**Kick-off: working myoelectric hand for dealers' counters**

Orthopaedic dealers want a hand that a client can drive before choosing a prosthesis. We'll build a left, adult-size, five-finger myoelectric hand on a display stand, with battery box and two electrodes: 120 sets a year. It is a premium product, so cost comes after reliable working.

**Use.** The client closes and opens the hand with two standard three-contact electrodes. It takes a 57 mm, 90 g puzzle cube, and must not drop it when switched off. The thumb must oppose the fingers and also swing aside, without anyone setting it by hand. Drives work about a third of the time, indoors and dry, without a glove.

**Performance**
- Fingertip force 4.4 N, pinch 10.8 N.
- A finger's knuckle turns at 90 degrees a second.
- Power off, each finger bears 5 kg on its first segment.
- Supply 7.4 V, 37 W at most.

**Size and mass**
- At most 90 mm across the knuckles, and 210 mm from wrist joint to longest fingertip.
- Stand at most 170 mm across. Everything fits under a 300 mm shelf.
- Hand at most 650 g, whole set 1.5 kg, since representatives carry it.
- Battery box at most 100 x 45 x 20 mm.

**Fits**
- Wrist 47 mm across, with the trade's four-pole, 5 A coaxial plug (16 mm body). It turns by hand, stays where it is put, and never twists a cable.
- Charging from a 10 V, 0.5 A class II medical adaptor to IEC 60601-1, with a 2.35 x 0.7 mm plug. Hand and electrodes must be dead while charging.

**Making and service.** We are a small precision machining shop. Our mills have three axes, and this volume won't pay for injection tools. A dealer's workshop must be able to change a finger with hand tools.

The designer's answer:

## What the loads ask of a finger

Two cases size a finger. Powered, it presses with 4.4 N at its pad. Unpowered, it bears 50 N on the first segment. I take that load 28 mm from the knuckle, which makes 1.4 N m. The drive below stalls at 1 N m, so even a powered motor couldn't hold it. The holding must come from the gearing.

## Where six motors go

Four fingers, thumb flexion and thumb swing need six drives. The thumb's opening leaves about 36 mm of palm width beside it, or 45 mm if I use the full 90 mm across the knuckles. Five 12 mm motors would then lie in two layers, 24 mm deep. The control board with its plugs needs another 15 mm, and at most 35 mm is free between the palm cover and the frame. So each digit carries its own motor in its first segment, a 16 mm tube, and only the swing motor lies in the palm.

The knuckles stand 19 mm apart. With hoods over them the hand is about 81 mm wide.

## A knuckle that holds without current

Bevel gears would suit a motor lying along the finger, but they run backwards and would need a brake. I use a worm that climbs round a fixed bronze wheel: module 0.7, 21 teeth, 11.5 mm between centres. The lead angle is atan(0.7 / 8.3) = 4.8°. With 25° flanks it holds if friction exceeds tan 4.8° x cos 25° = 0.076. Greased steel on bronze at rest should, and the gearhead's drag helps, but this must be tested.

The 50 N load puts 1.4 N m / 7.35 mm = 190 N on the teeth. The worm is case-hardened steel and the wheel phosphor bronze. A profile shift gives the weaker bronze teeth 0.26 mm more thickness, taken from the steel thread. Flanged bronze bushes take the worm's thrust, so the gearhead doesn't.

## Torque and speed

The finger motor gives 2.6 mN m for a third of the time. Through the 43:1 head at 73%, and a worm that multiplies by about 8, that is 2.6 x 43 x 0.73 x 8 = 0.65 N m; I rate it at 0.61. The cord to the tip also loads the motor, so a straight long finger has an effective lever of 87 + 1.09 x 41 = 132 mm. It presses with 0.61 / 0.132 = 4.6 N.

At 90°/s the motor runs at 15 x 21 x 43 = 13,545 rpm, where the head takes 15,000 briefly.

The thumb gets an 86:1 head, 3 mm longer, and 1.17 N m. Its lever is 80 + 0.75 x 31 = 103 mm, which gives 11.3 N. It pushes against fingers that their worms hold, so the fingers needn't match that force by motor.

## Bending the tip past a full tube

The middle joint shares the knuckle's motor. A rigid bar would need room beside the motor, where the tube's wall is 1.8 mm. On the palm side 2.65 mm remains, enough for a channel with a 0.6 mm braided cord, doubled. The cord wraps a hub on the fixed bronze wheel and closes the tip as the knuckle bends; a tension spring opens it. At 4.6 N on the pad it pulls 4.6 x 41 / 5 = 38 N, against 450 N a strand. A hollow screw in the knuckle block sets its length.

## Thumb swing

The thumb's bracket is clamped on an upright stainless spigot. Two sintered bushes guide it, their middles 33.6 mm apart, so the thumb's tilting load stays small in each. The sixth worm drives a full wheel pressed on the spigot. A dowel ends the swing after 90°, from opposed to beside the palm.

## Wrist and stand

An aluminium plug turns in an acetal bush inside an acetal socket. In steel the socket would weigh 121 g and bring the hand to about 720 g, 70 g over its limit. So only a ring of 18 g is hardened steel, with the dimples and the stop. Two lugs key it to the socket, and the bush is pressed through it and holds it down with its flange. Three ball plungers click into 24 dimples, one every 15°. At 15 N each and 15.2 mm radius they hold about 3 x 15 x 15.2 = 0.7 N m on the dimples' 45° flanks, before friction. A pin stops the turn at 175° each way. The coaxial plug passes supply and signals up the middle, so no cable twists.

The stand's plate and dome hold about 350 cm³. In aluminium that is 0.95 kg and breaks the 1.5 kg limit; in acetal it is 0.5 kg.

## How each family is made

At 120 sets, three-axis milling suits the load-bearing pieces: knuckle blocks, gear housings, frame, swing housing and thumb bracket, all in 7075. This asks for straight slots and bores from a few sides. The frame's splayed seats are drilled in a jig. Round pieces are turned. The wheels are hobbed with a throat, so their teeth wrap the worm.

Segments, tips, covers and battery case are sintered PA12. That allows curved skins, slots and channels without tools, but pin holes must be sized afterwards, and cover walls are 1.3 mm. Two silicone sleeves, on index and middle tips, come from simple press moulds.

Gearmotors, electrodes, coaxial plug, plungers, battery pack, connectors and standard screws are bought.

## Current, leads and charging

The board limits each motor to about 1 A, and the swing runs only while the digits rest. That keeps supply current to 5 A, or 37 W at 7.4 V, behind a 5 A fuse. There are no encoders: at switch-on each digit opens onto its stop, and its place is timed from there.

Each digit's flat twin lead loops once round the knuckle and works like a clock spring. The battery lead and electrode cables enter a notch in the dome and are tied inside.

The charger gives the pack 0.3 A. Any voltage on its jack turns off the transistor that feeds hand and electrodes.

## Building and changing a finger

Swing drive, frame and board go on the wrist platform, then the wrist plug, thumb and three fingers. The palm cover goes on before the little finger and the back cover after it, then socket, thrust washer and circlip. The hand drops into the dome, and three neck screws hold it; with them slack it lifts off its plug.

A finger is complete with its knuckle block. With the covers off and its lead unplugged, two M2.5 screws release it, and two dowels place the new one. A little finger that is shut must be unscrewed before the palm cover can come off.

## Check against the brief

- **Fingertip force:** 4.6 N by calculation with the finger straight, more when bent. Spring and cord friction take part of that small margin, so it is to be tested.
- **Pinch:** 11.3 N by calculation; to be tested for the same reason.
- **Speed:** met at 7.4 V while the finger moves freely, 90°/s, for which the motor needs 1,418 rad/s x 4.3 mV s = 6.1 V, within the head's brief limit; slower under load.
- **5 kg on a first segment:** the teeth bear it in hard-drawn bronze, which yields at about 300 MPa: one tooth loaded at its tip sees 6 x 190 x 1.65 / (5.5 x 1.6²) = 134 MPa. Holding by friction is to be tested. With all four fingers loaded I estimate 900 to 1,200 N on the worst frame screw, against 1,800 N proof, also to be tested.
- **Cube held when switched off:** rests on the same friction; to be tested.
- **Thumb:** met, it opposes and swings aside under power.
- **Control by two electrodes:** wired, one to close and one to open. How the client calls the thumb's swing with them isn't shown, and must be settled in the board's software before release.
- **Width and length:** met, 81 mm, and 187 mm to the sleeved middle finger.
- **Stand and height:** met, 150 mm and 265 mm.
- **Mass:** not shown yet for the hand, which I estimate at about 636 g against 650 g: 600 g without the wrist's socket and its ring, and 13.1 cm³ x 1.41 + 2.25 cm³ x 7.85 = 36 g for these two. Set at about 1.2 kg; to be weighed. With only 14 g to spare on an estimate, the hand must go on the scales too.
- **Battery box:** met, 88 x 40 x 16.1 mm over the switch's lever.
- **Wrist's turn by hand:** missed; the detent is too stiff for the light stand, below.
- **Supply:** 37 W at 7.4 V, but a full pack could give 5 x 8.4 = 42 W, so the board must be set to hold the total to 37 / 8.4 = 4.4 A.
- **Wrist's fit, plug and charging:** met in the design, with a 47 mm collar, a 16 mm four-pole 5 A plug, and a 2.35 x 0.7 mm jack that feeds the pack 0.3 A of the adaptor's 0.5 A; the interlock is to be tested. Insulation from the mains rests on the adaptor alone.
- **Finger change:** met, with hand tools.
- **Cost:** not costed.

One weak spot stays open. There is no overload release: 50 N on a fingertip instead of the first segment is 50 x 0.132 = 6.6 N m, or 900 N on the teeth, which can overload the bronze. The knuckle needs a slipping clutch that holds 1.4 N m but lets go before the teeth yield; it has still to be worked out and drawn. I accept two others. The tip strays up to 7° from its nominal ratio. Nothing is sealed.

Nor do I accept this one: the light stand must be held while the wrist is turned, and a client with one hand can't do both, and could tip it off the counter. Before release the detent must be softened until a test shows that one hand turns the wrist, the stand keeps still and the wrist still holds. The plungers' spring force and number have to be worked out against the turn that the stand's feet hold on a counter. The model doesn't have this change yet.

design.py (build123d, millimetres) builds the pieces and their assembly, and ends with product, the parts list, where each made piece names the folder of its shop programs. Its other words: bodies: what moves as one, the first standing still; joins: how the copies of a body hold; joints: a tree, each at 0 in the pose drawn; stops: copies that meet at the end of a range; couples: gears, screws, belts and cables; followers: pushed along until they touch; springs: their two ends; cables: drawn only; order: each copy with the way it comes from, and how far; show: about six seconds of the product at work; beside: lies by the product; yearly: how many are made in a year; spec: the ratings, loads, sizes and flows of such a product; drives: what moves each axis; tools: tool points with their payload; tolerances: datums, sizes and fits that matter, by piece. Part 1 of 4:

FILE: design.py
"""Five-finger myoelectric left hand on its display stand, with battery box and electrodes."""

import functools
import math
from collections import namedtuple

from build123d import *

# The wrist axis is Z, the back of the hand is +X, and Y runs from little finger to index.

# ---------------------------------------------------------------- stand
PLATE_D, PLATE_T, PLATE_EDGE = 150, 9, 3
BUMPER_D, BUMPER_H, BUMPER_HOLE, BUMPER_STEM, BUMPER_R, BUMPERS = 10, 1, 4, 3.5, 67, 6  # rubber feet
DOME_FOOT_D, DOME_D, DOME_RIM_Z = 102, 116, 20
DOME_BELLY = (46, 43)  # radius and height halfway up the flank
NECK_D, NECK_Z, NECK_TOP, NECK_EDGE = 53, 60, 77, 2
DOME_ROOM_D, DOME_THROAT_D, DOME_ROOM_Z, DOME_SHELF, PLATE_PILOT = 84, 40, 24, (45, 49), 1.5
STAND_SCREW_R, STAND_SCREW_ANGLES = 46.5, (-67, 53, 173)
NOTCH_ANGLE, NOTCH_W, NOTCH_TOP = -127, 20, 21  # the cables' way out
NECK_SCREW_Z, NECK_SCREW_L, NECK_SCREW_ANGLES = 70, 10, (-127, -7, 113)
TIE_R = 24  # a screw-eye tie grips the cables under the dome
TIE_BUNDLE, TIE_W, TIE_T, TIE_HEAD, TIE_HOLE, TIE_EYE_T = 4.2, 3.6, 1.2, (6.4, 8.8, 4.6), 4.4, 1.8

# ---------------------------------------------------------------- wrist
COLLAR_D, COLLAR_Z, PLATFORM_Z, PLATFORM_TOP = 47, 78, 85, 89
COLLAR_SCREW_Z, COLLAR_SCREW_ANGLES = 81.5, (-105, -72, 75, 108)
SOCKET_D, SOCKET_STEP, SOCKET_TOP = 46, 73, 77.5
WRIST_RING_D, WRIST_RING_Z, WRIST_RING_LUGS = 41.5, 74.3, (45, 5)  # the steel ring with dimples and stop; its two lugs, across their ends and wide, key it to the socket
PLUG_D, PLUG_SHAFT_D, PLUG_BORE, PLUG_END, PLUG_PILOT_D, PLUG_PILOT = 41, 20, 12, 53.5, 15, 1.5
WRIST_BUSH_D, WRIST_BUSH_FLANGE_D, WRIST_BUSH_FLANGE = 23, 26, 1
WRIST_RANGE, WRIST_STOP_R, WRIST_STOP_ANGLE = 175, 18.5, 160
DOWEL_D, TRACK_W, TRACK_DEEP = 2, 2.5, 2.5  # a stop pin and the track that it runs in
DETENT_R, DETENTS, DIMPLE_D, PLUNGER_NOSE_Z = 15.2, 24, 1.8, SOCKET_TOP + 0.15
PLUNGER_D, PLUNGER_L, PLUNGER_BALL, PLUNGER_STROKE, PLUNGER_ANGLES = 4, 9, 2.5, 0.8, (0, 180, 270)
PLUG_SCREW_R = 16.5
CIRCLIP_T, CIRCLIP_GROOVE_D, CIRCLIP_GROOVE_W = 1.2, 19, 1.3  # DIN 471 for 20 mm
WRIST_WASHER, WRIST_SHIM = (20, 30, 1.5), (20, 28, 1)  # bore, outside, thickness: they bear the plungers' push
CIRCLIP_Z = NECK_Z - WRIST_WASHER[2] - WRIST_SHIM[2] - 0.05 - CIRCLIP_T
COAX_D, COAX_FOOT, COAX_FLANGE, COAX_RINGS = 16, 41, (19, 1.5), [(7, 59), (5.5, 62), (4, 65), (2.5, 68)]  # the coaxial plug; each ring's diameter and top
COAX_PITCH, COAX_NUT, COAX_SEAT_R = 1, (19, 3), COAX_D / 2 + 0.1  # a panel nut holds it on the dome's shelf: across flats, thickness
COAX_BUSHING_TOP, COAX_BUSHING_FLANGE, LEAD_PLUG, LEAD_PLUG_R = 72, (14, 1), (6, 4, 5), 4.3

# ---------------------------------------------------------------- digits
# Each digit has its own frame: origin on the knuckle pin, Z along the straight finger, X to its back.
FINGER_PITCH = 19
Finger = namedtuple("Finger", "x y z splay bend")
FINGERS = {
    "little": Finger(7.5, -1.5 * FINGER_PITCH, 166, -2, 108),
    "ring": Finger(11.5, -0.5 * FINGER_PITCH, 166, 0, 45.4),
    "middle": Finger(15, 0.5 * FINGER_PITCH, 168, 2, 44.4),
    "index": Finger(17, 1.5 * FINGER_PITCH, 165, 3, 41.6),
}
FINGER_OPEN, FINGER_SHUT = 18, 110
THUMB_OPEN, THUMB_SHUT, THUMB_BEND = 12, 86, 30.4
SWING_X, SWING_Y, THUMB_Z, THUMB_REACH, THUMB_SWING, SWING_RANGE = 3.5, 22, 125, 25, 4, (-10, 80)

# worm set
MODULE, TEETH, WORM_PITCH_D, PRESSURE_ANGLE, BACKLASH, SHIFT = 0.7, 21, 8.3, 25, 0.05, 0.4
THICKER = 2 * SHIFT * MODULE * math.tan(math.radians(PRESSURE_ANGLE))  # what the profile shift adds to the bronze teeth, and takes off the steel thread
WHEEL_R, WHEEL_W, WHEEL_HUB_W, SECTOR_FLAT, SECTOR_PLAY = MODULE * TEETH / 2, 5.5, 9.2, 5.5, 0.02
FLAT_PLACE = 0.02  # plus or minus, for a sector's flat and the floor under it
CENTRES = WHEEL_R + WORM_PITCH_D / 2
WHEEL_D, THROAT_R, HOB_PITCH_D, END_LIFT = 16.8, 3.3, 10, 0.4  # the hob is a little larger than the worm, which crowns the teeth; a shallower pass across the face eases their ends
LEAD = math.pi * MODULE
LEAD_ANGLE = math.degrees(math.atan(MODULE / WORM_PITCH_D))
WORM_BACKLASH = 0.04
WORM_GAP = LEAD / 2 + THICKER + WORM_BACKLASH  # the thread's groove at the pitch diameter
WORM_D, WORM_ROOT_D, WORM_CHEEK_D, WORM_CHEEK, JOURNAL_D, JOURNAL_L = 9.2, 6.3, 6.2, 0.3, 4, 2.8
WORM_REAR, WORM_FRONT, END_PLAY, WORM_KEY_L, WORM_RELIEF_D = -4.4, 3, 0.1, 6, 2.5
WORM_WASHER = (4.1, 6.5, 0.5)  # bore, outside, thickness: it bears the thrust of the grip
THRUST_D, THRUST_L, THRUST_FLANGE_D, THRUST_FLANGE = 6, 1.7, 7.6, 0.7
CHAMBER_D, CAP_THREAD, CAP_PITCH = 9.5, 10, 0.5
LEAD_IN = 0.3
SIZING = 0.03  # printed holes are drawn before a drill or reamer takes this out of them
PRESS, PIN_PRESS, RUN = 0.03, 0.02, 0.04  # interference of a bush and of a dowel; play of a journal
KNURL_RISE, KNURL_L = 0.05, 1.6  # what is pressed into nylon holds by a knurl, which is drawn as a plain band

# gearmotor
MOTOR_D, MOTOR_L, MOTOR_FACE, SHAFT_D, SHAFT_FLAT, SHAFT_L = 12, 17, 6, 2, 0.8, 6
GEARHEAD_D, GEARHEAD_L, STAGE_L = 10, 16.5, 3  # three stages; the thumb's head and segment are longer by a fourth
KEY_Z, KEY_DEEP, SMALL_PIN = 8.5, 1.5, 1.5
KEY_SCREW_D, KEY_SCREW_L, DOG_L = 2.5, 5, 1.25  # ISO 4028: its dog point keys the swing's gearhead

# locating pins
LOCATOR_L, LOCATOR_OUT, LOCATOR_PLAY = 6, 2.2, 0.02

# gear housing: the hump behind the knuckle
HUMP_D, HUMP_REAR, HUMP_FRONT, HUMP_DOME, HUMP_BELLY, HUMP_BELLY_W = 16.5, -8, 13, 6.3, 5, 16
RING_WIRE, RING_WRAP, RING_GROOVE_D, RING_GROOVE_W, RING_SAW_D = 0.8, 112, 15.2, 1, 10
LUG_R, LUG_IN, LUG_OUT, BOSS_X, BOSS_Z, BOSS_EDGE = 4.3, 4.7, 6.7, 1.5, 7.5, 0.4
HEEL_X = (1.8, 3.3, 4.5)  # where the lugs' heels stand on the fork's floor: an open finger between the first two, the open thumb between the last two
HUB_ROOF, TEETH_ROOF, TEETH_SLOT = 6.2, 7.8, 6
GUARD_X, GUARD_Z, GUARD_BORE = 4.4, 4.8, 1.2  # a drilled rib that takes the motor's lead past the teeth
FLANGE_SCREW_X, FLANGE_SCREW_Y, FLANGE_T = 3.3, 6.2, 2.2
SPIGOT_D, SPIGOT_L = 12.6, 8  # it reaches into the first segment and takes the finger's bending
PIN_D, HINGE_BUSH_D, HINGE_BUSH_L, NOSE_BUSH_L = 3, 4.5, 2, 3

# knuckle block
BLOCK_W, BLOCK_BACK, BLOCK_FRONT, BLOCK_FOOT, BLOCK_GAP, BLOCK_EDGE = 18, 4.5, -13, -23, 13.6, 2
BLOCK_SHOULDER, BLOCK_THROAT = 6, 4.5  # the brow begins this far from the pin, and is the shut finger's stop
BLOCK_SLOT_DEEP, BLOCK_SCREW_Z, BLOCK_SCREW_SEAT = -7, (-14.2, -19.8), -7.5
BLOCK_LOCATORS = ((2.9, -14.2), (2.9, -21))  # y and z
CORD_D, CORD_Y = 0.6, 3.8
LEAD_T, LEAD_W, LEAD_Y, LEAD_GROOVE, THUMB_GROOVE_END = 0.4, 0.8, -3.3, 2, -16  # the motor's flat twin lead, and its groove down the block
LOOP_R, LOOP_WRAP, LOOP_Y = 5.2, 390, LEAD_Y - LEAD_W  # the lead's loop round the knuckle of an open digit, and where it comes in beside its way out
ANCHOR, CORD_SLOT_W, CORD_SLOT_X, CORD_SLOT_FLOOR = (0.8, -8.6), 3, 0.2, -11  # the pin that turns the cord toward its adjuster, and the slot round it
ADJUSTER_D, ADJUSTER_PITCH, ADJUSTER_L, ADJUSTER_AT, ADJUSTER_TRAVEL = 4, 0.5, 4.5, (-3.6, -10), 1.2  # a hollow screw that sets the cord's length
ADJUSTER_BORE, ADJUSTER_POCKET, ADJUSTER_SLOT = 1.4, (2.5, 2.8), (1, 0.7)
FINGER_HUB_D, THUMB_HUB_D, LEAD_HUB_D, FINGER_ARM, THUMB_ARM = 10.3, 6.3, 7.6, 5, 4.6  # the sectors' hubs, and the cord's mean arm at the middle joint
FINGER_RATIO, THUMB_RATIO = [round((d + CORD_D) / 2 / arm, 2) for d, arm in ((FINGER_HUB_D, FINGER_ARM), (THUMB_HUB_D, THUMB_ARM))]

# first segment and middle joint
TUBE_D, TUBE_X, KNEE_D, KNEE_X, KNEE_BLEND, FIRST_L = 16, 10.7, 15.4, 10.5, 6.5, 46
NOSE_W, NOSE_R, NOSE_FLAT, NOSE_SLANT = 10.4, 4.2, 5.1, 14
PRY_NOTCH = (6, 0.8)  # in the tube's rim, where a blade lifts it off the spigot
TUBE_BORE, CHANNEL_D, CHANNEL_X, CHANNEL_Y, CHANNEL_ROOM, TERMINAL_ROOM = MOTOR_D + 0.3, 1.8, 5.6, 3.5, 0.6, 1.8
NOSE_STOP, BRIDGE_R, BRIDGE_END, CORD_GAP = 8, 4.5, -34, 1.8  # a bridge between the tip's ears carries the cord pin, and meets the nose when straight
SPRING_SLOT, SPRING_D, SPRING_WIRE = 3.5, 3, 0.35
NOSE_HOOK_R, NOSE_HOOK_ANGLE = 5.3, 38  # the spring's pin in the nose
CORD_PIN_R, CORD_PIN_ANGLE = 6.3, -12
MIDDLE_PIN_SIZE, CORD_PIN_SIZE, SPRING_PIN_SIZE = (PIN_D, 15.6), (2, 14), (SMALL_PIN, 10)  # diameter and length

# tips: rows of (along, palm side, back side, half width)
TIP_ROOT = [(-5.5, -7.9, 7.9, 7.9), (-1, -7.9, 7.9, 7.9), (3, -7.8, 7.8, 7.8), (9, -7, 7, 7)]
TIP_SHAFT = [(14, -6.2, 6.5, 6.3), (21, -5.4, 5.9, 5.7)]
TIP_END = [(-19, -5.2, 5.4, 5.4), (-15, -5.7, 4.6, 5.2), (-10, -6.8, 3, 4.9), (-5, -7.4, 1.2, 4.6), (-2.5, -7.1, 0.2, 4), (-0.8, -6, -0.9, 2.7), (0, -4.4, -2.4, 1.1)]
LONG_TIP_L, SHORT_TIP_L, EAR_R, EAR_GAP = 47, 37, 4.7, 10.9
EAR_RING, EAR_RING_Y = (4.8, 6.2), 7  # a groove round the middle pin's boss: its two diameters, and its floor
TIP_SEAM, TIP_SEAM_SHARE = (10.4, 11.8), 0.93  # a groove round the tip, and its floor as a share of the tip's size
Spring = namedtuple("Spring", "hook coils free")  # its pin in the tip; the free length is from hook to hook
TIP_SPRINGS = {LONG_TIP_L: Spring((0.5, 28), 42, 20), SHORT_TIP_L: Spring((1, 21), 32, 16.5)}
NAIL_L, NAIL_ROOT, NAIL_END = 13, 2.4, -0.8
PAD_L, PAD_W, PAD_T, PAD_X, PAD_FROM_END = 7.5, 5, 1.5, -6, 6
SLEEVE_WALL, SLEEVE_BEAD, SLEEVE_FIT = 0.8, 0.7, 0.9  # from the tip's groove on, the sleeve's room is this share of the tip's size
SLEEVE_MOUTH, SLEEVE_GRIP, SLEEVE_WAIST, SLEEVE_BULB = (8.2, -2), (7.65, 4), (7.5, 13), (7.9, 43.5)  # radius under the skin, along
SLEEVE_SCOOP = ((1, -3), (-9.5, 12))
SLEEVE_HOLLOW = (4.4, 24)  # over the nail the sleeve is hollow: radius, from where
PIMPLE_D, PIMPLE_H, PIMPLE_PITCH, PIMPLE_ROWS, PIMPLES_ROUND, PIMPLE_FROM = 1.7, 0.3, 2.3, 12, 18, 17

# ---------------------------------------------------------------- thumb swing
BRACKET_TOP, BRACKET_HUB_R, BRACKET_WAIST, BRACKET_WALL = -8.5, 7, -13, (-5.7, -1.5)
FLANGE_D, FLANGE_Z, FLANGE_TOP, FLANGE_ARM_W = 17, 133.6, 138.6, 14
FLANGE_SCREW_PITCH, FLANGE_LET_IN, FLANGE_RELIEF_D, SWING_STOP_R = 9, 2, 3.6, 6.3
BRACKET_SCREW_X, BRACKET_SCREW_L, HEEL_STEP_W = (-3.5, 1.5), 4, 3
SWING_Z, SWING_TOP, SWING_BOSS_TOP, SWING_BOSS_D = 95.5, 102, 105, 13
SWING_BOX = ((-15.5, 8), (12.9, SWING_Y - HUMP_REAR))
SWING_POCKET_D, SWING_POCKET_TOP, SWING_SCREWS, SWING_LOCATORS = WHEEL_D + 0.5, 99, ((-0.5, 11), (6, 11)), ((10.9, 15), (-13.7, 27.5))
SWING_END_PLAY, SWING_WHEEL_MOUTH = 0.15, 5.4  # the wheel is pressed up to the spigot's shoulder, and its mouth clears the corner there
SWING_WHEEL_BORE, SWING_WHEEL_FLAT, SWING_WHEEL_HUB_D, SWING_WHEEL_FOOT, SWING_WHEEL_TOP = 5, 2, 9, 89.1, SWING_POCKET_TOP - SWING_END_PLAY
SWING_JOURNAL_D, SWING_BODY_D, SWING_SEAT_FLAT, SWING_TOP_D = 6, 8, 2.4, 4
LOWER_BUSH, UPPER_BUSH = (6, 10, 6), (4, 8, 4)  # bore, outside, length
SWING_PLUG_HEAD_D, SWING_PLUG_HEAD = 12, 2.2

# ---------------------------------------------------------------- frame
WEB_X, WEB_BACK, FOOT_X, FOOT_TOP, FOOT_Y = 13, 18, PLUG_PILOT_D / 2, 96, (-11.5, 7.8)
TOE_Y, TOE_L, TOE_TOP, TOE_SCREWS = -19, 8, 93.5, ((3, -10), (4.8, -16))  # the foot reaches round the cables' hole to a front row of screws
WEB_OUTLINE = [(FOOT_Y[0], PLATFORM_TOP), (19, PLATFORM_TOP), (19, 104), (31, 130), (31, 139), (-22.5, 139), (-22.5, 126), (-19.5, 118), (FOOT_Y[0], 103)]
WEB_WINDOW = (9.5, 111, 11, 14)  # middle y and z, width, height
BAR_TOP, BAR_T, SHELF_TOP, SEAT_HALF, SEAT_RUN, BACK_RUN, SEAT_FILLET = -11.2, 4.5, 139, 4.5, 11, 12, 3.2
FOOT_SCREWS, FOOT_LOCATORS = ((15, -5.8), (15, 5.8)), ((11.6, -2.2), (15.5, 16.5))

# ---------------------------------------------------------------- covers
# rows of (height, palm x, back x, little-finger y, thumb y, x of the widest line, fullness on either side, share of the knuckle hoods)
PALM_ROWS = [
    (PLATFORM_TOP + 0.1, -23.5, 23.5, -23.5, 36.5, 0, 2, 3.2, 0),
    (98, -23, 24, -24, 37, 0.5, 2.1, 3.3, 0),
    (107, -20, 24.5, -26, 37.5, 2.5, 2.3, 3.3, 0),
    (116, -15.5, 25.5, -28, 38, 3.5, 2.6, 3.3, 0.1),
    (125, -12, 26.5, -31, 38.5, 3.5, 2.8, 3.4, 0.3),
    (133, -10.5, 28, -36, 39, 2.5, 3.1, 3.6, 0.8),
    (141, -10.5, 28, -38.5, 39.3, 2, 3.3, 3.8, 1),
    *[(z, -10.5, 28, -39.3, 39.3, 2, 3.3, 3.8, 1) for z in (148, 153.5, 158, 163, 168, 173)],
]
# the hoods stand off the humps by the gap that a printed cover needs
HOOD_ROWS = [(-55, 11, 0), (-33, 13.3, 0.1), (-22, 13.8, 0.15), (-17, 15, 0.25), (-12.5, 18.7, 0.5), (-8, 22.7, 0.8), (-3, 24, 0.9), (3, 24, 0.9), (8, 23, 0.9)]  # from the knuckle pin: height, back, depth of the valleys
HOOD_R, HOOD_FRONT, COVER_WALL, SEAM_X, SEAM_GAP, PALM_TOP, PANEL_Z = 10.8, 0.5, 1.3, 11, 0.2, 142.6, 143.5
HOOD_FLANK, ROOM_RUN = 4, 0.05  # the index hood's straight run into the hand's side; a cover's room past its ends
THUMB_BAY = (13.5, 10, 101)  # the opening that the thumb swings in: its back, side and floor
BACK_SCREWS, PALM_SCREW, COVER_BOSS_D, COVER_SEAT = ((-7, 105), (-15, 128), (20, 127)), (-20.5, 135.3), 7.4, 2
TAB_W, TAB_T, TAB_SCREW_Z, BAND_WALL = 8, 1.5, 87, 2.5

# ---------------------------------------------------------------- control board
BOARD_T, BOARD_SPACER, BOARD_Y, BOARD_Z = 1.6, 3, -9, 114.5
BOARD_OUTLINE = [(-16.5, -17), (10, -17), (16.5, 3), (16.5, 17), (-16.5, 17)]
BOARD_HOLES = [(-11.6, 7), (8, 7), (-7.5, -13.5)]
MOTOR_SOCKETS = {"little": (12.8, 13.5), "ring": (6.4, 13.5), "middle": (0, 13.5), "index": (-6.4, 13.5), "thumb": (-12.8, 13.5), "swing": (6, -13.4)}
DRIVER, DRIVERS_AT = (4, 4, 0.75), [(9.6, 12.7), (-9.6, 12.7), (-2.2, 2.2)]  # on the board's back
CHOKE, CHOKES_AT = (6, 6, 4.5), {"little": (10.9, 0.8), "ring": (4, 0.8), "middle": (1.6, 7.5), "index": (-5.3, 7.5), "thumb": (-12.3, 0.6), "swing": (-0.7, -13.5)}
ELECTRODE_SOCKET_AT, SUPPLY_SOCKET = (-12.4, -6), (-4.5, -3)
MOTOR_SOCKET, ELECTRODE_SOCKET, SUPPLY_SOCKET_SIZE = (4, 2.9, 4.25), (5, 2.9, 4.25), (4.6, 5.9, 8.5)  # JST SH, Molex Nano-Fit
PLUG_GRIP = 1.8

# ---------------------------------------------------------------- on the table
BOX_AT, BOX_TURN, BOX_W, BOX_L, BOX_H, BOX_R, BOX_EDGE, BOX_WALL = (-189, 92), 21, 40, 88, 15, 5, 2, 1.5
LID_W, LID_L, LID_Y, LID_T, LID_GAP, LID_RIDGE = 33, 65, 5.5, 1.3, 0.25, (26, 1.6, 0.8)
SWITCH_AT, SWITCH_SLOT, JACK_AT, JACK_HOLE, BOX_LEAD_Z = (0, -36), (7, 4.5), (13.5, -32.5), 3.2, 3.7
JACK_W, JACK_L, JACK_PLAY, JACK_WALL, JACK_HELD = 5, 9, 0.2, 0.9, 3  # the charging jack, and the pocket under the roof that holds it
SUPPLY_LEAD_D, LEAD_STOP = 2.4, (4, 2.5)  # a ring is crimped on the lead inside the wall
CATCH_Y, CATCH_W, CATCH_T, LEDGE_Z, BARB, BARB_ANGLE, NAIL_NOTCH = 23, 7, 0.9, 6, 0.6, 60, (8, 2.5, 1)
LID_SEAT, LID_SEAT_T, TONGUE_X, TONGUE_W, TONGUE_T = 1.5, 1.4, 5.5, 6, 1.2
BOX_SCREWS, BOX_BOSS_D = [(x, y) for y in (-38.5, 39) for x in (-14, 14)], 5
POWER_BOARD, POWER_BOARD_R, POWER_BOARD_Y, POWER_BOARD_Z, POWER_HOLE_D = (35, 15.5), 2.5, -34, 6, 2.4
PACK, PACK_Y, PACK_PLAY, FOAM, FENCE_T, FENCE_H = (29, 56, 11.2), 7, 0.6, (15, 30, 1.5), 1.2, 3
PACK_SOCKET, PACK_SOCKET_AT, PACK_SOCKET_BACK, PACK_PITCH = (11.25, 2, 6.1), (-9.2, 3.9), 2.8, 1.5  # Molex Pico-Lock
ELECTRODE, ELECTRODE_BAR, ELECTRODE_PITCH = (29, 19, 8), (4.6, 12.5, 1.6), 10
ELECTRODE_RIB, ELECTRODE_RIB_Z = (20, 22.5, 2), 4.5  # along both sides
ELECTRODES = [((-120, 80), -53), ((-178, -42), 62)]
JOINER_AT, JOINER_TURN = (-90.5, -14, 6), -52
CUBE, CUBE_AT, CUBE_TURN, TILE, TILE_T = 57, (-71.1, 10.7, 188.8), (17.8, 29.7, 16), 16, 0.3

# ---------------------------------------------------------------- holes and helpers
PITCH = {1.6: 0.35, 2: 0.4, 2.5: 0.45, 3: 0.5, 4: 0.7}
CLEARANCE = {1.6: 1.8, 2: 2.2, 2.5: 2.7, 3: 3.4, 4: 4.5}
SUNK_HEAD = {2: 4.5, 2.5: 5.6, 3: 6.7, 4: 9}  # ISO 10642
LOW = (Align.CENTER, Align.CENTER, Align.MIN)
HIGH = (Align.CENTER, Align.CENTER, Align.MAX)
UP, DOWN = (0, 0, 1), (0, 0, -1)
# kind: drill, ream or tap; depth: of the full diameter or the thread; bore: a counterbore (diameter, depth); sink: a 90 degree mouth; fine: a fine thread's pitch
Drilling = namedtuple("Drilling", "at along kind d depth through bore sink fine", defaults=(False, None, 0, None))


def polar(r, angle, z=0):
    return (r * math.cos(math.radians(angle)), r * math.sin(math.radians(angle)), z)


def turned(x, z, bend):
    """A point of a knuckle block's side view, as the finger sees it at a bend."""
    c, s, _ = polar(1, bend)
    return (x * c + z * s, z * c - x * s)


def clock(r, angle):
    """A point of a side view, that far from the middle pin, at an angle from the finger's line toward its back."""
    return polar(r, angle)[1::-1]


def locator_hole(at, along, depth, through=False, pressed=False):
    return Drilling(at, along, "ream", SMALL_PIN + (-PIN_PRESS if pressed else LOCATOR_PLAY), depth, through, sink=SMALL_PIN + 2 * LEAD_IN)


def drilled(hole):
    """The drill's diameter and its full depth under a reamer or tap."""
    if hole.kind == "tap":
        pitch = hole.fine or PITCH[hole.d]
        return round((hole.d - pitch) * 20) / 20, hole.depth + (0 if hole.through else 2 * pitch)
    if hole.kind == "ream":
        return round(hole.d * 20 - 4) / 20, hole.depth + (0 if hole.through else 0.6)
    return hole.d, hole.depth


def cut_holes(holes):
    """Cuts a list of drillings from the part that is being built."""
    for hole in holes:
        d, deep = drilled(hole)
        with Locations(Plane(hole.at, z_dir=hole.along)):
            Cylinder(hole.d / 2, hole.depth, align=LOW, mode=Mode.SUBTRACT)
            if not hole.through:
                Cylinder(d / 2, deep, align=LOW, mode=Mode.SUBTRACT)
                with Locations((0, 0, deep)):
                    Cone(d / 2, 0, 0.3 * d, align=LOW, mode=Mode.SUBTRACT)
            if hole.bore:
                Cylinder(hole.bore[0] / 2, hole.bore[1], align=LOW, mode=Mode.SUBTRACT)
            if hole.sink:
                Cone(hole.sink / 2, 0, hole.sink / 2, align=LOW, mode=Mode.SUBTRACT)


def outline(points, plane=Plane.XY):
    """A face through corners; a point with a third entry, "arc", is the middle of an arc between its neighbours."""
    with BuildSketch(plane) as sketch:
        with BuildLine():
            ring = [*points, points[0]]
            for k, (a, b) in enumerate(zip(ring, ring[1:])):
                if len(b) == 3:
                    ThreePointArc(a, b[:2], ring[k + 2])
                elif len(a) == 2:
                    Line(a, b)
        make_face()
    return sketch.sketch


def turn(points, mode=Mode.ADD):
    """Revolves a profile of (radius, z) about Z."""
    revolve(outline(points, Plane.XZ), Axis.Z, mode=mode)


def across(points, y0, y1, mode=Mode.ADD):
    """Extrudes a profile of (x, z) from y0 to y1."""
    extrude(outline(points, Plane.XZ.offset(-y0)), y1 - y0, dir=(0, 1, 0), mode=mode)


def slab(x0, x1, y0, y1, z0, z1, mode=Mode.ADD):
    with Locations(((x0 + x1) / 2, (y0 + y1) / 2, (z0 + z1) / 2)):
        Box(abs(x1 - x0), abs(y1 - y0), abs(z1 - z0), mode=mode)


def rod(at, along, d, length, mode=Mode.ADD):
    with Locations(Plane(at, z_dir=along)):
        Cylinder(d / 2, length, align=LOW, mode=mode)


def corner(x, z, r, sx, sz):
    """A quarter circle of radius r about (x, z) in the quadrant sx, sz: its point on the x side, its middle and its point on the z side."""
    return [(x + sx * r, z), (x + sx * r * math.sqrt(0.5), z + sz * r * math.sqrt(0.5), "arc"), (x, z + sz * r)]


def flatted(d, flat):
    """A D section with its flat toward +X."""
    half = math.sqrt(d * d / 4 - flat * flat)
    return [(flat, half), (-d / 2, 0, "arc"), (flat, -half)]


def ring_profile(bore, outside, z0, z1, edge):
    r0, r1 = bore / 2, outside / 2
    return [(r0, z0 + edge), (r0 + edge, z0), (r1 - edge, z0), (r1, z0 + edge), (r1, z1 - edge), (r1 - edge, z1), (r0 + edge, z1), (r0, z1 - edge)]


def flanged_profile(bore, outside, length, flange_d, flange, edge):
    """A bush whose flange lies on z = 0 and whose body runs down from it."""
    r0, r1 = bore / 2, outside / 2
    return [(r0, -length), (r1 - edge, -length), (r1, edge - length), (r1, 0), (flange_d / 2, 0), (flange_d / 2, flange), (r0 + edge, flange), (r0, flange - edge)]


# ================================================================ stand
PLATE_PROFILE = [(0, BUMPER_H), (PLATE_D / 2 - 0.5, BUMPER_H), (PLATE_D / 2, BUMPER_H + 0.5), *corner(PLATE_D / 2 - PLATE_EDGE, PLATE_T - PLATE_EDGE, PLATE_EDGE, 1, 1),
                 (DOME_ROOM_D / 2 - 0.1, PLATE_T), (DOME_ROOM_D / 2 - 0.1, PLATE_T + PLATE_PILOT - 0.5), (DOME_ROOM_D / 2 - 0.6, PLATE_T + PLATE_PILOT), (0, PLATE_T + PLATE_PILOT)]
PLATE_HOLES = [Drilling(polar(STAND_SCREW_R, a, BUMPER_H), UP, "drill", CLEARANCE[4], PLATE_T - BUMPER_H, True, sink=SUNK_HEAD[4] + 0.6) for a in STAND_SCREW_ANGLES]
BUMPER_HOLES = [Drilling(polar(BUMPER_R, 360 * k / BUMPERS, BUMPER_H), UP, "drill", BUMPER_HOLE, BUMPER_STEM + 0.5, sink=BUMPER_HOLE + 2 * LEAD_IN) for k in range(BUMPERS)]
TIE_Z, TIE_EYE = PLATE_T + PLATE_PILOT + (TIE_BUNDLE + TIE_T + TIE_HEAD[0]) / 2, TIE_BUNDLE / 2 + TIE_HEAD[2] + TIE_HOLE
TIE = Rot(0, 0, NOTCH_ANGLE) * Location(Plane((TIE_R, 0, TIE_Z), x_dir=UP, z_dir=(0, 1, 0)))
TIE_SCREW_HOLE = Drilling((*tuple((TIE * Pos(0, 0, -TIE_EYE)).position)[:2], PLATE_T + PLATE_PILOT), DOWN, "tap", 4, PLATE_T + PLATE_PILOT - BUMPER_H, True)


def make_stand_plate():
    with BuildPart() as plate:
        turn(PLATE_PROFILE)
        cut_holes([*PLATE_HOLES, *BUMPER_HOLES, TIE_SCREW_HOLE])
    return plate.part


DOME_OUTSIDE = [(DOME_FOOT_D / 2, PLATE_T), (DOME_D / 2 - 1.9, 13.5, "arc"), (DOME_D / 2, DOME_RIM_Z), (*DOME_BELLY, "arc"), (NECK_D / 2, NECK_Z),
                *corner(NECK_D / 2 - NECK_EDGE, NECK_TOP - NECK_EDGE, NECK_EDGE, 1, 1)]
DOME_SEAT = [(SOCKET_D / 2 + 0.5, NECK_TOP), (SOCKET_D / 2, NECK_TOP - 0.5), (SOCKET_D / 2, SOCKET_STEP), (DOME_THROAT_D / 2 + 0.5, SOCKET_STEP), (DOME_THROAT_D / 2, SOCKET_STEP - 0.5)]
DOME_SHELF_TOP = [(DOME_THROAT_D / 2, DOME_SHELF[1]), (COAX_SEAT_R + 0.5, DOME_SHELF[1]), (COAX_SEAT_R, DOME_SHELF[1] - 0.5), (COAX_SEAT_R, DOME_SHELF[0])]  # the coaxial plug's seat
DOME_ROOM = [(33, DOME_SHELF[0]), (39.5, 35.5, "arc"), (DOME_ROOM_D / 2, DOME_ROOM_Z), (DOME_ROOM_D / 2, PLATE_T + 0.5), (DOME_ROOM_D / 2 + 0.5, PLATE_T)]
DOME_FOOT_HOLES = [Drilling(polar(STAND_SCREW_R, a, PLATE_T), UP, "tap", 4, 14) for a in STAND_SCREW_ANGLES]
NECK_HOLES = [Drilling(polar(NECK_D / 2, a, NECK_SCREW_Z), polar(-1, a), "tap", 3, (NECK_D - DOME_THROAT_D) / 2 + 0.5, True) for a in NECK_SCREW_ANGLES]


def make_stand_dome():
    with BuildPart() as dome:
        turn(DOME_OUTSIDE + DOME_SEAT + DOME_SHELF_TOP + DOME_ROOM)
        with Locations(Pos(*polar(DOME_D / 2, NOTCH_ANGLE, PLATE_T)) * Rot(0, 0, NOTCH_ANGLE)):
            Box(DOME_D / 2, NOTCH_W, NOTCH_TOP - PLATE_T, align=LOW, mode=Mode.SUBTRACT)
        cut_holes(DOME_FOOT_HOLES + NECK_HOLES)
    return dome.part


# ================================================================ wrist
SOCKET_R, SOCKET_BODY_R = SOCKET_D / 2 - 0.15, DOME_THROAT_D / 2 - 0.05
SOCKET_OUTSIDE = [(SOCKET_BODY_R - 0.5, NECK_Z), (SOCKET_BODY_R, NECK_Z + 0.5), *corner(SOCKET_BODY_R + 0.5, SOCKET_STEP - 0.5, 0.5, -1, 1), (SOCKET_R - 0.3, SOCKET_STEP), (SOCKET_R, SOCKET_STEP + 0.3),
                  (SOCKET_R, SOCKET_TOP - 0.3), (SOCKET_R - 0.3, SOCKET_TOP)]
SOCKET_HOLES = [Drilling(polar(SOCKET_BODY_R, a, NECK_SCREW_Z), polar(-1, a), "drill", 3.1, NECK_SCREW_L - (NECK_D / 2 - SOCKET_BODY_R) - 0.24) for a in NECK_SCREW_ANGLES]  # the neck screws seat in the drill's cone
SOCKET_INSIDE = [(WRIST_RING_D / 2 + 0.1, SOCKET_TOP), (WRIST_RING_D / 2 + 0.1, WRIST_RING_Z), (WRIST_BUSH_D / 2 + 0.5, WRIST_RING_Z),
                 (WRIST_BUSH_D / 2, WRIST_RING_Z - 0.5), (WRIST_BUSH_D / 2, NECK_Z)]


def make_wrist_socket():
    half = (WRIST_RING_LUGS[1] + RUN) / 2
    with BuildPart() as socket:
        turn(SOCKET_OUTSIDE + SOCKET_INSIDE)
        slab(-SOCKET_D / 2, SOCKET_D / 2, -half, half, WRIST_RING_Z, SOCKET_TOP + 1, Mode.SUBTRACT)  # the rim's slots for the ring's lugs
        cut_holes(SOCKET_HOLES)
    return socket.part


WRIST_RING_PROFILE = [(WRIST_BUSH_D / 2, WRIST_RING_Z), (WRIST_RING_D / 2, WRIST_RING_Z), (WRIST_RING_D / 2, SOCKET_TOP), (WRIST_BUSH_FLANGE_D / 2 + 0.2, SOCKET_TOP),
                      (WRIST_BUSH_FLANGE_D / 2 + 0.2, COLLAR_Z - WRIST_BUSH_FLANGE), (WRIST_BUSH_D / 2 + 0.5, COLLAR_Z - WRIST_BUSH_FLANGE), (WRIST_BUSH_D / 2, COLLAR_Z - WRIST_BUSH_FLANGE - 0.5)]
TRACK_HALF = WRIST_RANGE - math.degrees((TRACK_W - DOWEL_D) / 2 / WRIST_STOP_R)
DIMPLES = [polar(DETENT_R, 360 * k / DETENTS, SOCKET_TOP) for k in range(DETENTS)]


def make_wrist_ring():
    across_lugs, lug_w = WRIST_RING_LUGS
    with BuildPart() as ring:
        turn(WRIST_RING_PROFILE)
        for s in (1, -1):
            slab(s * (WRIST_RING_D / 2 - 1), s * across_lugs / 2, -lug_w / 2, lug_w / 2, WRIST_RING_Z, SOCKET_TOP)
        with BuildSketch(Plane.XY.offset(SOCKET_TOP)):  # the stop pin's track
            for way in (1, -1):
                SlotArc(CenterArc((0, 0), WRIST_STOP_R, WRIST_STOP_ANGLE, way * TRACK_HALF, mode=Mode.PRIVATE), TRACK_W)
        extrude(amount=-TRACK_DEEP, mode=Mode.SUBTRACT)
        with Locations(*DIMPLES):
            Cone(0, DIMPLE_D / 2, DIMPLE_D / 2, align=HIGH, mode=Mode.SUBTRACT)
    return ring.part


WRIST_BUSH_PRESS = 0.08  # the bore closes by as much in the steel ring, and by about 0.06 in the acetal socket, which gives a little
WRIST_BUSH_PROFILE = flanged_profile(PLUG_SHAFT_D + WRIST_BUSH_PRESS, WRIST_BUSH_D + WRIST_BUSH_PRESS, COLLAR_Z - WRIST_BUSH_FLANGE - NECK_Z - 0.2, WRIST_BUSH_FLANGE_D, WRIST_BUSH_FLANGE, 0.5)


def make_wrist_bush():
    with BuildPart() as bush:
        turn(WRIST_BUSH_PROFILE)
    return bush.part


PLUG_R, PLUG_SHAFT_R, PLUG_PILOT_R = PLUG_D / 2 - 0.03, PLUG_SHAFT_D / 2 - 0.04, PLUG_PILOT_D / 2 - 0.03
PLUG_GROOVE = (CIRCLIP_Z, CIRCLIP_Z + CIRCLIP_GROOVE_W)  # the plungers lift the plug, so the circlip bears on the lower flank
PLUG_SHAFT = [(PLUG_SHAFT_R - 0.6, PLUG_END), (PLUG_SHAFT_R, PLUG_END + 0.6), (PLUG_SHAFT_R, PLUG_GROOVE[0]), (CIRCLIP_GROOVE_D / 2, PLUG_GROOVE[0]), (CIRCLIP_GROOVE_D / 2, PLUG_GROOVE[1]),
              (PLUG_SHAFT_R, PLUG_GROOVE[1]), (PLUG_SHAFT_R, COLLAR_Z), (PLUG_R - 0.3, COLLAR_Z), (PLUG_R, COLLAR_Z + 0.3)]
PLUG_HEAD = [(PLUG_R, PLATFORM_Z - 0.3), (PLUG_R - 0.3, PLATFORM_Z), (PLUG_PILOT_R, PLATFORM_Z), (PLUG_PILOT_R, PLATFORM_Z + PLUG_PILOT - 0.3), (PLUG_PILOT_R - 0.3, PLATFORM_Z + PLUG_PILOT)]
PLUG_INSIDE = [(PLUG_BORE / 2 + 0.5, PLATFORM_Z + PLUG_PILOT), (PLUG_BORE / 2, PLATFORM_Z + PLUG_PILOT - 0.5), (PLUG_BORE / 2, PLUG_END + 0.5), (PLUG_BORE / 2 + 0.5, PLUG_END)]
PLUG_SCREWS, PLUG_SCREW_SEAT = [polar(PLUG_SCREW_R, a)[:2] for a in (45, 135, 225, 315)], 4.5
PLUNGERS = [polar(DETENT_R, a)[:2] for a in PLUNGER_ANGLES]
PLUG_HOLES = [
    *[Drilling((x, y, COLLAR_Z), UP, "drill", CLEARANCE[3], PLATFORM_Z - COLLAR_Z, True, (6, PLUG_SCREW_SEAT)) for x, y in PLUG_SCREWS],
    *[Drilling((x, y, COLLAR_Z), UP, "tap", PLUNGER_D, PLATFORM_Z - COLLAR_Z, True) for x, y in PLUNGERS],
    Drilling(polar(WRIST_STOP_R, WRIST_STOP_ANGLE, COLLAR_Z), UP, "ream", DOWEL_D - PIN_PRESS, PLATFORM_Z - COLLAR_Z, True, sink=DOWEL_D + 2 * LEAD_IN),
]
PLUG_SIDE_HOLES = [Drilling(polar(PLUG_D / 2, a, COLLAR_SCREW_Z), polar(-1, a), "tap", 2, 4) for a in COLLAR_SCREW_ANGLES]


def make_wrist_plug():
    with BuildPart() as plug:
        turn(PLUG_SHAFT + PLUG_HEAD + PLUG_INSIDE)
        cut_holes(PLUG_HOLES + PLUG_SIDE_HOLES)
    return plug.part


COLLAR_PROFILE = ring_profile(PLUG_D, COLLAR_D, COLLAR_Z, PLATFORM_Z, 0.4)
COLLAR_HOLES = [Drilling(polar(COLLAR_D / 2, a, COLLAR_SCREW_Z), polar(-1, a), "drill", CLEARANCE[2], 3.5, True, sink=SUNK_HEAD[2] + 0.2) for a in COLLAR_SCREW_ANGLES]


def make_wrist_collar():
    with BuildPart() as collar:
        turn(COLLAR_PROFILE)
        cut_holes(COLLAR_HOLES)
    return collar.part


def hood_line(z, inset):
    """The level line round the four knuckle hoods, from the little finger's side to the index finger's."""
    crests, points, r = [], [], HOOD_R - inset
    for name, f in FINGERS.items():
        (z0, *low), (z1, *high) = next(pair for pair in zip(HOOD_ROWS, HOOD_ROWS[1:]) if pair[1][0] >= min(z - f.z, HOOD_ROWS[-1][0]))
        back, depth = (a + (b - a) * (z - f.z - z0) / (z1 - z0) for a, b in zip(low, high))
        crests.append((f.x + back - inset, f.y + back * math.sin(math.radians(f.splay)), depth))
    (x, y, _), (last_x, last_y, _) = crests[0], crests[-1]
    points += [(x - r + u, y + v) for u, v, _ in (polar(r, a) for a in (-90, -60, -30))]
    for (x0, y0, depth), (x1, y1, _) in zip(crests, crests[1:]):
        for k in range(6):
            t, near = k / 6, min(k, 6 - k) / 6 * (y1 - y0)
            hood = (x0 if k < 3 else x1 if k > 3 else (x0 + x1) / 2) - (r - math.sqrt(r * r - near * near) if k != 3 else 4.6 + inset / 2)
            points.append(((1 - depth) * (x0 + t * (x1 - x0)) + depth * hood, y0 + t * (y1 - y0)))
    return points + [(last_x - r + u, last_y + v) for u, v, _ in (polar(r, a) for a in (0, 30, 60))] + [(last_x - r - HOOD_FLANK, last_y + r)]


def palm_section(row, inset=0):
    """The level outline of the palm at one row."""
    z, x0, x1, y0, y1, widest, little, thumb, share = row
    hoods, points = hood_line(max(z, PALM_ROWS[3][0]), inset), []
    for k, (x, y) in enumerate(hoods):
        b, n, edge = (y1 - inset, thumb, hoods[-1][1]) if y > 0 else (-y0 - inset, little, -hoods[0][1])
        s = 0.99 * y / edge
        smooth = widest + (x1 - widest - inset) * (1 - abs(s) ** n) ** (1 / n)
        points.append(((1 - share) * smooth + share * x, b * (s + share * (y / (1.5 * FINGER_PITCH + HOOD_R - inset) - s)), z))
    for k in range(17):
        c, s, _ = polar(1, 90 + 180 * k / 16)
        b, n = (y1 - inset, thumb) if s > 0 else (-y0 - inset, little)
        r = (abs(c) ** n + abs(s) ** n) ** (-1 / n)
        points.append((widest + (widest - x0 - inset) * r * c, b * r * s, z))
    points = points[-7:] + points[:-7]
    return Wire([Edge.make_spline(points, periodic=True, parameters=list(range(len(points) + 1)))])


PLATFORM_T = PLATFORM_TOP - PLATFORM_Z
PILOT_SEAT = Drilling((0, 0, PLATFORM_Z), UP, "ream", PLUG_PILOT_D, PLATFORM_T, True, sink=PLUG_PILOT_D + 2 * LEAD_IN)
PLATFORM_HOLES = [
    *[Drilling((x, y, PLATFORM_Z), UP, "tap", 3, PLATFORM_T, True) for x, y in (*PLUG_SCREWS, *TOE_SCREWS)],
    *[Drilling((x, y, PLATFORM_Z), UP, "drill", PLUNGER_D + 0.3, PLATFORM_T, True) for x, y in PLUNGERS],
    *[Drilling((x, y, PLATFORM_Z), UP, "drill", CLEARANCE[3], PLATFORM_T, True, sink=SUNK_HEAD[3] + 0.2) for x, y in FOOT_SCREWS],
    *[Drilling((x, y, PLATFORM_Z), UP, "drill", CLEARANCE[2.5], PLATFORM_T, True, sink=SUNK_HEAD[2.5] + 0.2) for x, y in SWING_SCREWS],
]
PLATFORM_LOCATOR_HOLES = [locator_hole((x, y, PLATFORM_TOP), DOWN, PLATFORM_T, True, pressed=True) for x, y in FOOT_LOCATORS + SWING_LOCATORS]
TAB_HOLE = Drilling((-COLLAR_D / 2, 0, TAB_SCREW_Z), (1, 0, 0), "tap", 2.5, 4)


def make_wrist_platform():
    with BuildPart() as platform:
        extrude(Face(palm_section((PLATFORM_Z, *PALM_ROWS[0][1:]))), PLATFORM_T, dir=UP)
        cut_holes([PILOT_SEAT, *PLATFORM_HOLES, *PLATFORM_LOCATOR_HOLES, TAB_HOLE])
    return platform.part


# ================================================================ worm set
def make_worm():
    flank = math.tan(math.radians(PRESSURE_ANGLE))
    half = lambda r: WORM_GAP / 2 + (r - WORM_PITCH_D / 2) * flank
    root, over, rear, front = WORM_ROOT_D / 2, WORM_D / 2 + 0.1, WORM_REAR + END_PLAY / 2, WORM_FRONT - END_PLAY / 2
    groove = outline([(root, -half(root)), (over, -half(over)), (over, half(over)), (root, half(root))], Plane.XZ)
    one_turn = Solid.sweep(groove.face(), Wire([Edge.make_helix(LEAD, LEAD, WORM_PITCH_D / 2)]), is_frenet=True)
    with BuildPart() as worm:
        turn([(0, rear + WORM_CHEEK), (WORM_D / 2, rear + WORM_CHEEK), (WORM_D / 2, front - WORM_CHEEK), (0, front - WORM_CHEEK)])
        for k in range(-3, 3):
            add(one_turn.moved(Pos(0, 0, k * LEAD)), mode=Mode.SUBTRACT)
        journal, ends = (JOURNAL_D - RUN) / 2, (WORM_REAR - JOURNAL_L, WORM_FRONT + JOURNAL_L)
        turn([(0, ends[0]), (journal - 0.2, ends[0]), (journal, ends[0] + 0.2), (journal, rear), (WORM_CHEEK_D / 2, rear), (WORM_CHEEK_D / 2, front),
              (journal, front), (journal, ends[1] - 0.2), (journal - 0.2, ends[1]), (0, ends[1])])
        extrude(outline(flatted(SHAFT_D + RUN, SHAFT_FLAT + RUN / 2), Plane.XY.offset(ends[1])), WORM_KEY_L + 1, dir=DOWN, mode=Mode.SUBTRACT)
        cut_holes([Drilling((0, 0, ends[0]), UP, "drill", WORM_RELIEF_D, ends[1] - ends[0] - WORM_KEY_L)])
    return worm.part


def throat_lift(z):
    """How much higher the hob leaves the teeth at a distance from the wheel's middle plane."""
    return min(HOB_PITCH_D / 2 - math.sqrt(HOB_PITCH_D ** 2 / 4 - z * z), END_LIFT)


@functools.cache
def wheel_teeth():
    """The throated rim, about Z, with a tooth on +Y. Its teeth wrap the worm, and bear along a line."""
    pressure = math.radians(PRESSURE_ANGLE)
    base, tip = WHEEL_R * math.cos(pressure), WHEEL_D / 2
    involute = lambda r: math.tan(a := math.acos(min(base / r, 1))) - a
    twist = math.degrees(WHEEL_W * math.tan(math.radians(LEAD_ANGLE)) / WHEEL_R)

    def face(z):
        root, thick, points = WHEEL_R + (SHIFT - 1.25) * MODULE + throat_lift(z), LEAD / 2 + THICKER - BACKLASH + 2 * throat_lift(z) * math.tan(pressure), []
        half = lambda r: math.degrees(thick / 2 / WHEEL_R + involute(WHEEL_R) - involute(r))
        for k in range(TEETH):
            at = lambda r, side: polar(r, 90 + 360 * k / TEETH + twist * z / WHEEL_W + side * half(r))[:2]
            points += [at(root, -1), (*at((root + tip) / 2, -1), "arc"), at(tip, -1), at(tip, 1), (*at((root + tip) / 2, 1), "arc"), at(root, 1)]
        return outline(points, Plane.XY.offset(z)).face().outer_wire()

    with BuildPart() as rim:
        add(Solid.make_loft([face(k * WHEEL_W / 4) for k in range(-2, 3)]))
        Torus(CENTRES, THROAT_R, mode=Mode.SUBTRACT)
    return rim.part


def sector(cord_hub_d):
    teeth = wheel_teeth()
    with BuildPart() as wheel:
        add(teeth)
        rod((0, 0, 0), UP, cord_hub_d, WHEEL_HUB_W / 2)  # the cord lies on this hub
        rod((0, 0, 0), DOWN, LEAD_HUB_D, WHEEL_HUB_W / 2)  # the loop of the motor's lead can't close tighter than this one
        slab(-10, 10, -10, SECTOR_PLAY - SECTOR_FLAT, -5, 5, Mode.SUBTRACT)
        Hole((PIN_D + SECTOR_PLAY) / 2)
    return wheel.part


def make_sector():
    return sector(FINGER_HUB_D)


def make_thumb_sector():
    return sector(THUMB_HUB_D)


def make_swing_wheel():
    teeth = wheel_teeth()
    with BuildPart() as wheel:
        add(teeth)
        rod((0, 0, SWING_WHEEL_FOOT - SWING_Z), UP, SWING_WHEEL_HUB_D, SWING_WHEEL_TOP - SWING_WHEEL_FOOT)
        extrude(outline(flatted(SWING_WHEEL_BORE, SWING_WHEEL_FLAT)), 10, both=True, mode=Mode.SUBTRACT)
        with Locations((0, 0, SWING_WHEEL_TOP - SWING_Z)):
            Cone(0, SWING_WHEEL_MOUTH / 2, SWING_WHEEL_MOUTH / 2, align=HIGH, mode=Mode.SUBTRACT)
    return wheel.part

THRUST_PROFILE = flanged_profile(JOURNAL_D + PRESS, THRUST_D + PRESS, THRUST_L, THRUST_FLANGE_D, THRUST_FLANGE, 0.2)
HINGE_BUSH_PROFILE = ring_profile(PIN_D + 0.05, HINGE_BUSH_D + PRESS, 0, HINGE_BUSH_L, 0.1)
NOSE_BUSH_PROFILE = ring_profile(PIN_D + 0.05, HINGE_BUSH_D + KNURL_RISE, 0, NOSE_BUSH_L, 0.1)


def make_thrust_bush():
    with BuildPart() as bush:
        turn(THRUST_PROFILE)
    return bush.part


def make_hinge_bush():
    with BuildPart() as bush:
        turn(HINGE_BUSH_PROFILE)
    return bush.part


def make_nose_bush():
    with BuildPart() as bush:  # knurled outside
        turn(NOSE_BUSH_PROFILE)
    return bush.part


# ================================================================ gear housing
CHAMBER_END, CAP_FACE, CAP_RELIEF, CAP_RELIEF_D, CAP_BORE = WORM_FRONT + WORM_WASHER[2] + THRUST_FLANGE, WORM_REAR - THRUST_FLANGE, 1.2, 9.2, 2.6
CAP_THREAD_L = 3.6
CAP_SPIGOT = [(0, CAP_FACE - CAP_BORE), (THRUST_D / 2, CAP_FACE - CAP_BORE), (THRUST_D / 2, CAP_FACE - 0.2), (THRUST_D / 2 + 0.2, CAP_FACE), (CAP_THREAD / 2 - 0.35, CAP_FACE),
              (CAP_THREAD / 2, CAP_FACE - 0.35), (CAP_THREAD / 2, HUMP_REAR + CAP_RELIEF), (CAP_RELIEF_D / 2, HUMP_REAR + CAP_RELIEF), (CAP_RELIEF_D / 2, HUMP_REAR)]
CAP_DOME = [(HUMP_D / 2, HUMP_REAR), (7.4, HUMP_REAR - 3, "arc"), (5.1, HUMP_REAR - 5.1), (2.6, HUMP_REAR - 6, "arc"), (0, HUMP_REAR - HUMP_DOME)]
SWING_PLUG_CROWN = [(SWING_PLUG_HEAD_D / 2, HUMP_REAR), (SWING_PLUG_HEAD_D / 2, HUMP_REAR - SWING_PLUG_HEAD + 0.5), (SWING_PLUG_HEAD_D / 2 - 0.5, HUMP_REAR - SWING_PLUG_HEAD), (0, HUMP_REAR - SWING_PLUG_HEAD)]
SWING_PLUG_SLOT = (1.5, 1)


def make_hump_dome():
    with BuildPart() as dome:  # screwed on in a rubber-lined collet, so that the worm can go in from behind
        turn(CAP_SPIGOT + CAP_DOME)
    return dome.part


def make_swing_plug():
    with BuildPart() as plug:
        turn(CAP_SPIGOT + SWING_PLUG_CROWN)
        with Locations((0, 0, HUMP_REAR - SWING_PLUG_HEAD)):
            Box(SWING_PLUG_SLOT[0], 2 * SWING_PLUG_HEAD_D, SWING_PLUG_SLOT[1], align=LOW, mode=Mode.SUBTRACT)
    return plug.part


def cut_worm_chamber(place, mouth):
    """The bores for cap, worm, thrust bush and gearhead along Z of a place; the gearhead's opens at mouth."""
    cap, chamber, bush, motor = CAP_THREAD / 2, CHAMBER_D / 2, THRUST_D / 2, GEARHEAD_D / 2
    wall = [(0, HUMP_REAR), (cap, HUMP_REAR), (cap, HUMP_REAR + CAP_THREAD_L), (chamber, HUMP_REAR + CAP_THREAD_L), (chamber, CHAMBER_END), (bush + LEAD_IN, CHAMBER_END), (bush, CHAMBER_END + LEAD_IN),
            (bush, MOTOR_FACE), (motor, MOTOR_FACE), (motor, mouth - LEAD_IN), (motor + LEAD_IN, mouth), (0, mouth)]
    revolve(place * outline(wall, Plane.XZ), Axis.Z.located(place), mode=Mode.SUBTRACT)


HOUSING_SCREW_HOLES = [Drilling((FLANGE_SCREW_X, s * FLANGE_SCREW_Y, HUMP_FRONT), DOWN, "tap", 1.6, 3.4) for s in (1, -1)]
HOUSING_BUSH_HOLES = [Drilling((0, s * LUG_OUT, 0), (0, -s, 0), "ream", HINGE_BUSH_D, 2 * LUG_OUT, True, sink=HINGE_BUSH_D + 2 * LEAD_IN) for s in (1, -1)]
HOUSING_KEY_HOLE = Drilling((CENTRES + HUMP_D / 2, 0, KEY_Z), (-1, 0, 0), "drill", SMALL_PIN + 0.05, 4, True)
GUARD_W = LUG_IN - TEETH_SLOT / 2
GUARD_HOLE = Drilling((CHANNEL_X, LOOP_Y, HUMP_FRONT), DOWN, "drill", GUARD_BORE, HUMP_FRONT - GUARD_Z + GUARD_W, True)
SPIGOT_END = HUMP_FRONT + SPIGOT_L
HEEL = [turned(x, -SECTOR_FLAT, FINGER_OPEN) for x in HEEL_X[:2]]
THUMB_FLOOR = turned(*HEEL[1], -THUMB_OPEN)[1]
HEEL.append(turned(HEEL_X[2], THUMB_FLOOR, THUMB_OPEN))
RING_SAW_R = (RING_GROOVE_D + RING_SAW_D) / 2


def make_gear_housing():
    r, side, length, spigot = HUMP_D / 2, HUMP_BELLY_W / 2, HUMP_FRONT - HUMP_REAR, (SPIGOT_D - RUN) / 2
    with BuildPart() as housing:
        section = [(CENTRES, -r), (CENTRES + r, 0, "arc"), (CENTRES, r), (BOSS_X + BOSS_EDGE, side), (BOSS_X, side - BOSS_EDGE), (BOSS_X, BOSS_EDGE - side), (BOSS_X + BOSS_EDGE, -side)]
        extrude(outline(section, Plane.XY.offset(HUMP_REAR)), length, dir=UP)
        across([(0, HUMP_REAR), (HUMP_BELLY, HUMP_REAR), *corner(HUMP_BELLY - 1.6, BOSS_Z - 1.6, 1.6, 1, 1), (0, BOSS_Z)], -r, r, Mode.SUBTRACT)
        lug = [(HUMP_BELLY + 0.5, HEEL[2][1]), *HEEL[::-1], polar(LUG_R, 228)[:2], (-LUG_R, 0, "arc"), polar(LUG_R, 140)[:2], (BOSS_X, BOSS_Z), (HUMP_BELLY + 0.5, BOSS_Z + 0.5)]
        across(lug, -LUG_OUT, LUG_OUT)
        rod((CENTRES, 0, HUMP_FRONT), UP, 2 * spigot, SPIGOT_L)
        slab(-10, HUB_ROOF, -LUG_IN, LUG_IN, -20, 30, Mode.SUBTRACT)
        slab(0, TEETH_ROOF, -TEETH_SLOT / 2, TEETH_SLOT / 2, -20, 30, Mode.SUBTRACT)
        guard = [(-LUG_IN, HUMP_FRONT), *corner(-TEETH_SLOT / 2, GUARD_Z - GUARD_W, GUARD_W, -1, 1), (-TEETH_SLOT / 2, HUMP_FRONT)]
        extrude(outline(guard, Plane.YZ.offset(GUARD_X)), HUB_ROOF - GUARD_X, dir=(1, 0, 0))
        cut_worm_chamber(Pos(CENTRES, 0, 0), SPIGOT_END)
        with BuildSketch(Plane.XY.offset(KEY_Z)):  # the wire ring's groove
            with Locations((CENTRES, 0)):
                for way in (1, -1):
                    SlotArc(CenterArc((0, 0), RING_SAW_R, 0, way * (RING_WRAP + 3), mode=Mode.PRIVATE), RING_SAW_D)
        extrude(amount=RING_GROOVE_W / 2, both=True, mode=Mode.SUBTRACT)
        cut_holes([*HOUSING_SCREW_HOLES, *HOUSING_BUSH_HOLES, HOUSING_KEY_HOLE, GUARD_HOLE])
    return housing.part


RING_R = (RING_GROOVE_D + RING_WIRE) / 2


def make_wire_ring():
    with BuildPart() as ring:
        with BuildSketch(Plane.XZ.rotated((0, 0, -RING_WRAP))):
            with Locations((RING_R, 0)):
                Circle(RING_WIRE / 2)
        revolve(axis=Axis.Z, revolution_arc=2 * RING_WRAP)
    return ring.part


# ================================================================ knuckle block and thumb bracket
ANCHOR_HOLE = Drilling((ANCHOR[0], BLOCK_W / 2, ANCHOR[1]), (0, -1, 0), "ream", CORD_PIN_SIZE[0], BLOCK_W, True, sink=CORD_PIN_SIZE[0] + 2 * LEAD_IN)
KNUCKLE_PIN_HOLE = Drilling((0, BLOCK_W / 2, 0), (0, -1, 0), "ream", PIN_D - PIN_PRESS, BLOCK_W, True, sink=PIN_D + 2 * LEAD_IN)
BLOCK_SCREW_HOLES = [Drilling((BLOCK_FRONT, 0, z), (1, 0, 0), "drill", CLEARANCE[2.5], BLOCK_BACK - BLOCK_FRONT, True, (4.8, BLOCK_SCREW_SEAT - BLOCK_FRONT)) for z in BLOCK_SCREW_Z]
SWING_TRACK = [THUMB_SWING + end - side * math.degrees((TRACK_W - DOWEL_D) / 2 / SWING_STOP_R) for end, side in zip(SWING_RANGE, (-1, 1))]
CHEEK = [(BLOCK_BACK, 0), (0, BLOCK_BACK, "arc"), polar(BLOCK_BACK, 148)[:2]]


BROW = [turned(BOSS_X, z, -FINGER_SHUT) for z in (BLOCK_SHOULDER, (BOSS_X * math.cos(math.radians(FINGER_SHUT)) - BLOCK_FRONT) / math.sin(math.radians(FINGER_SHUT)))]
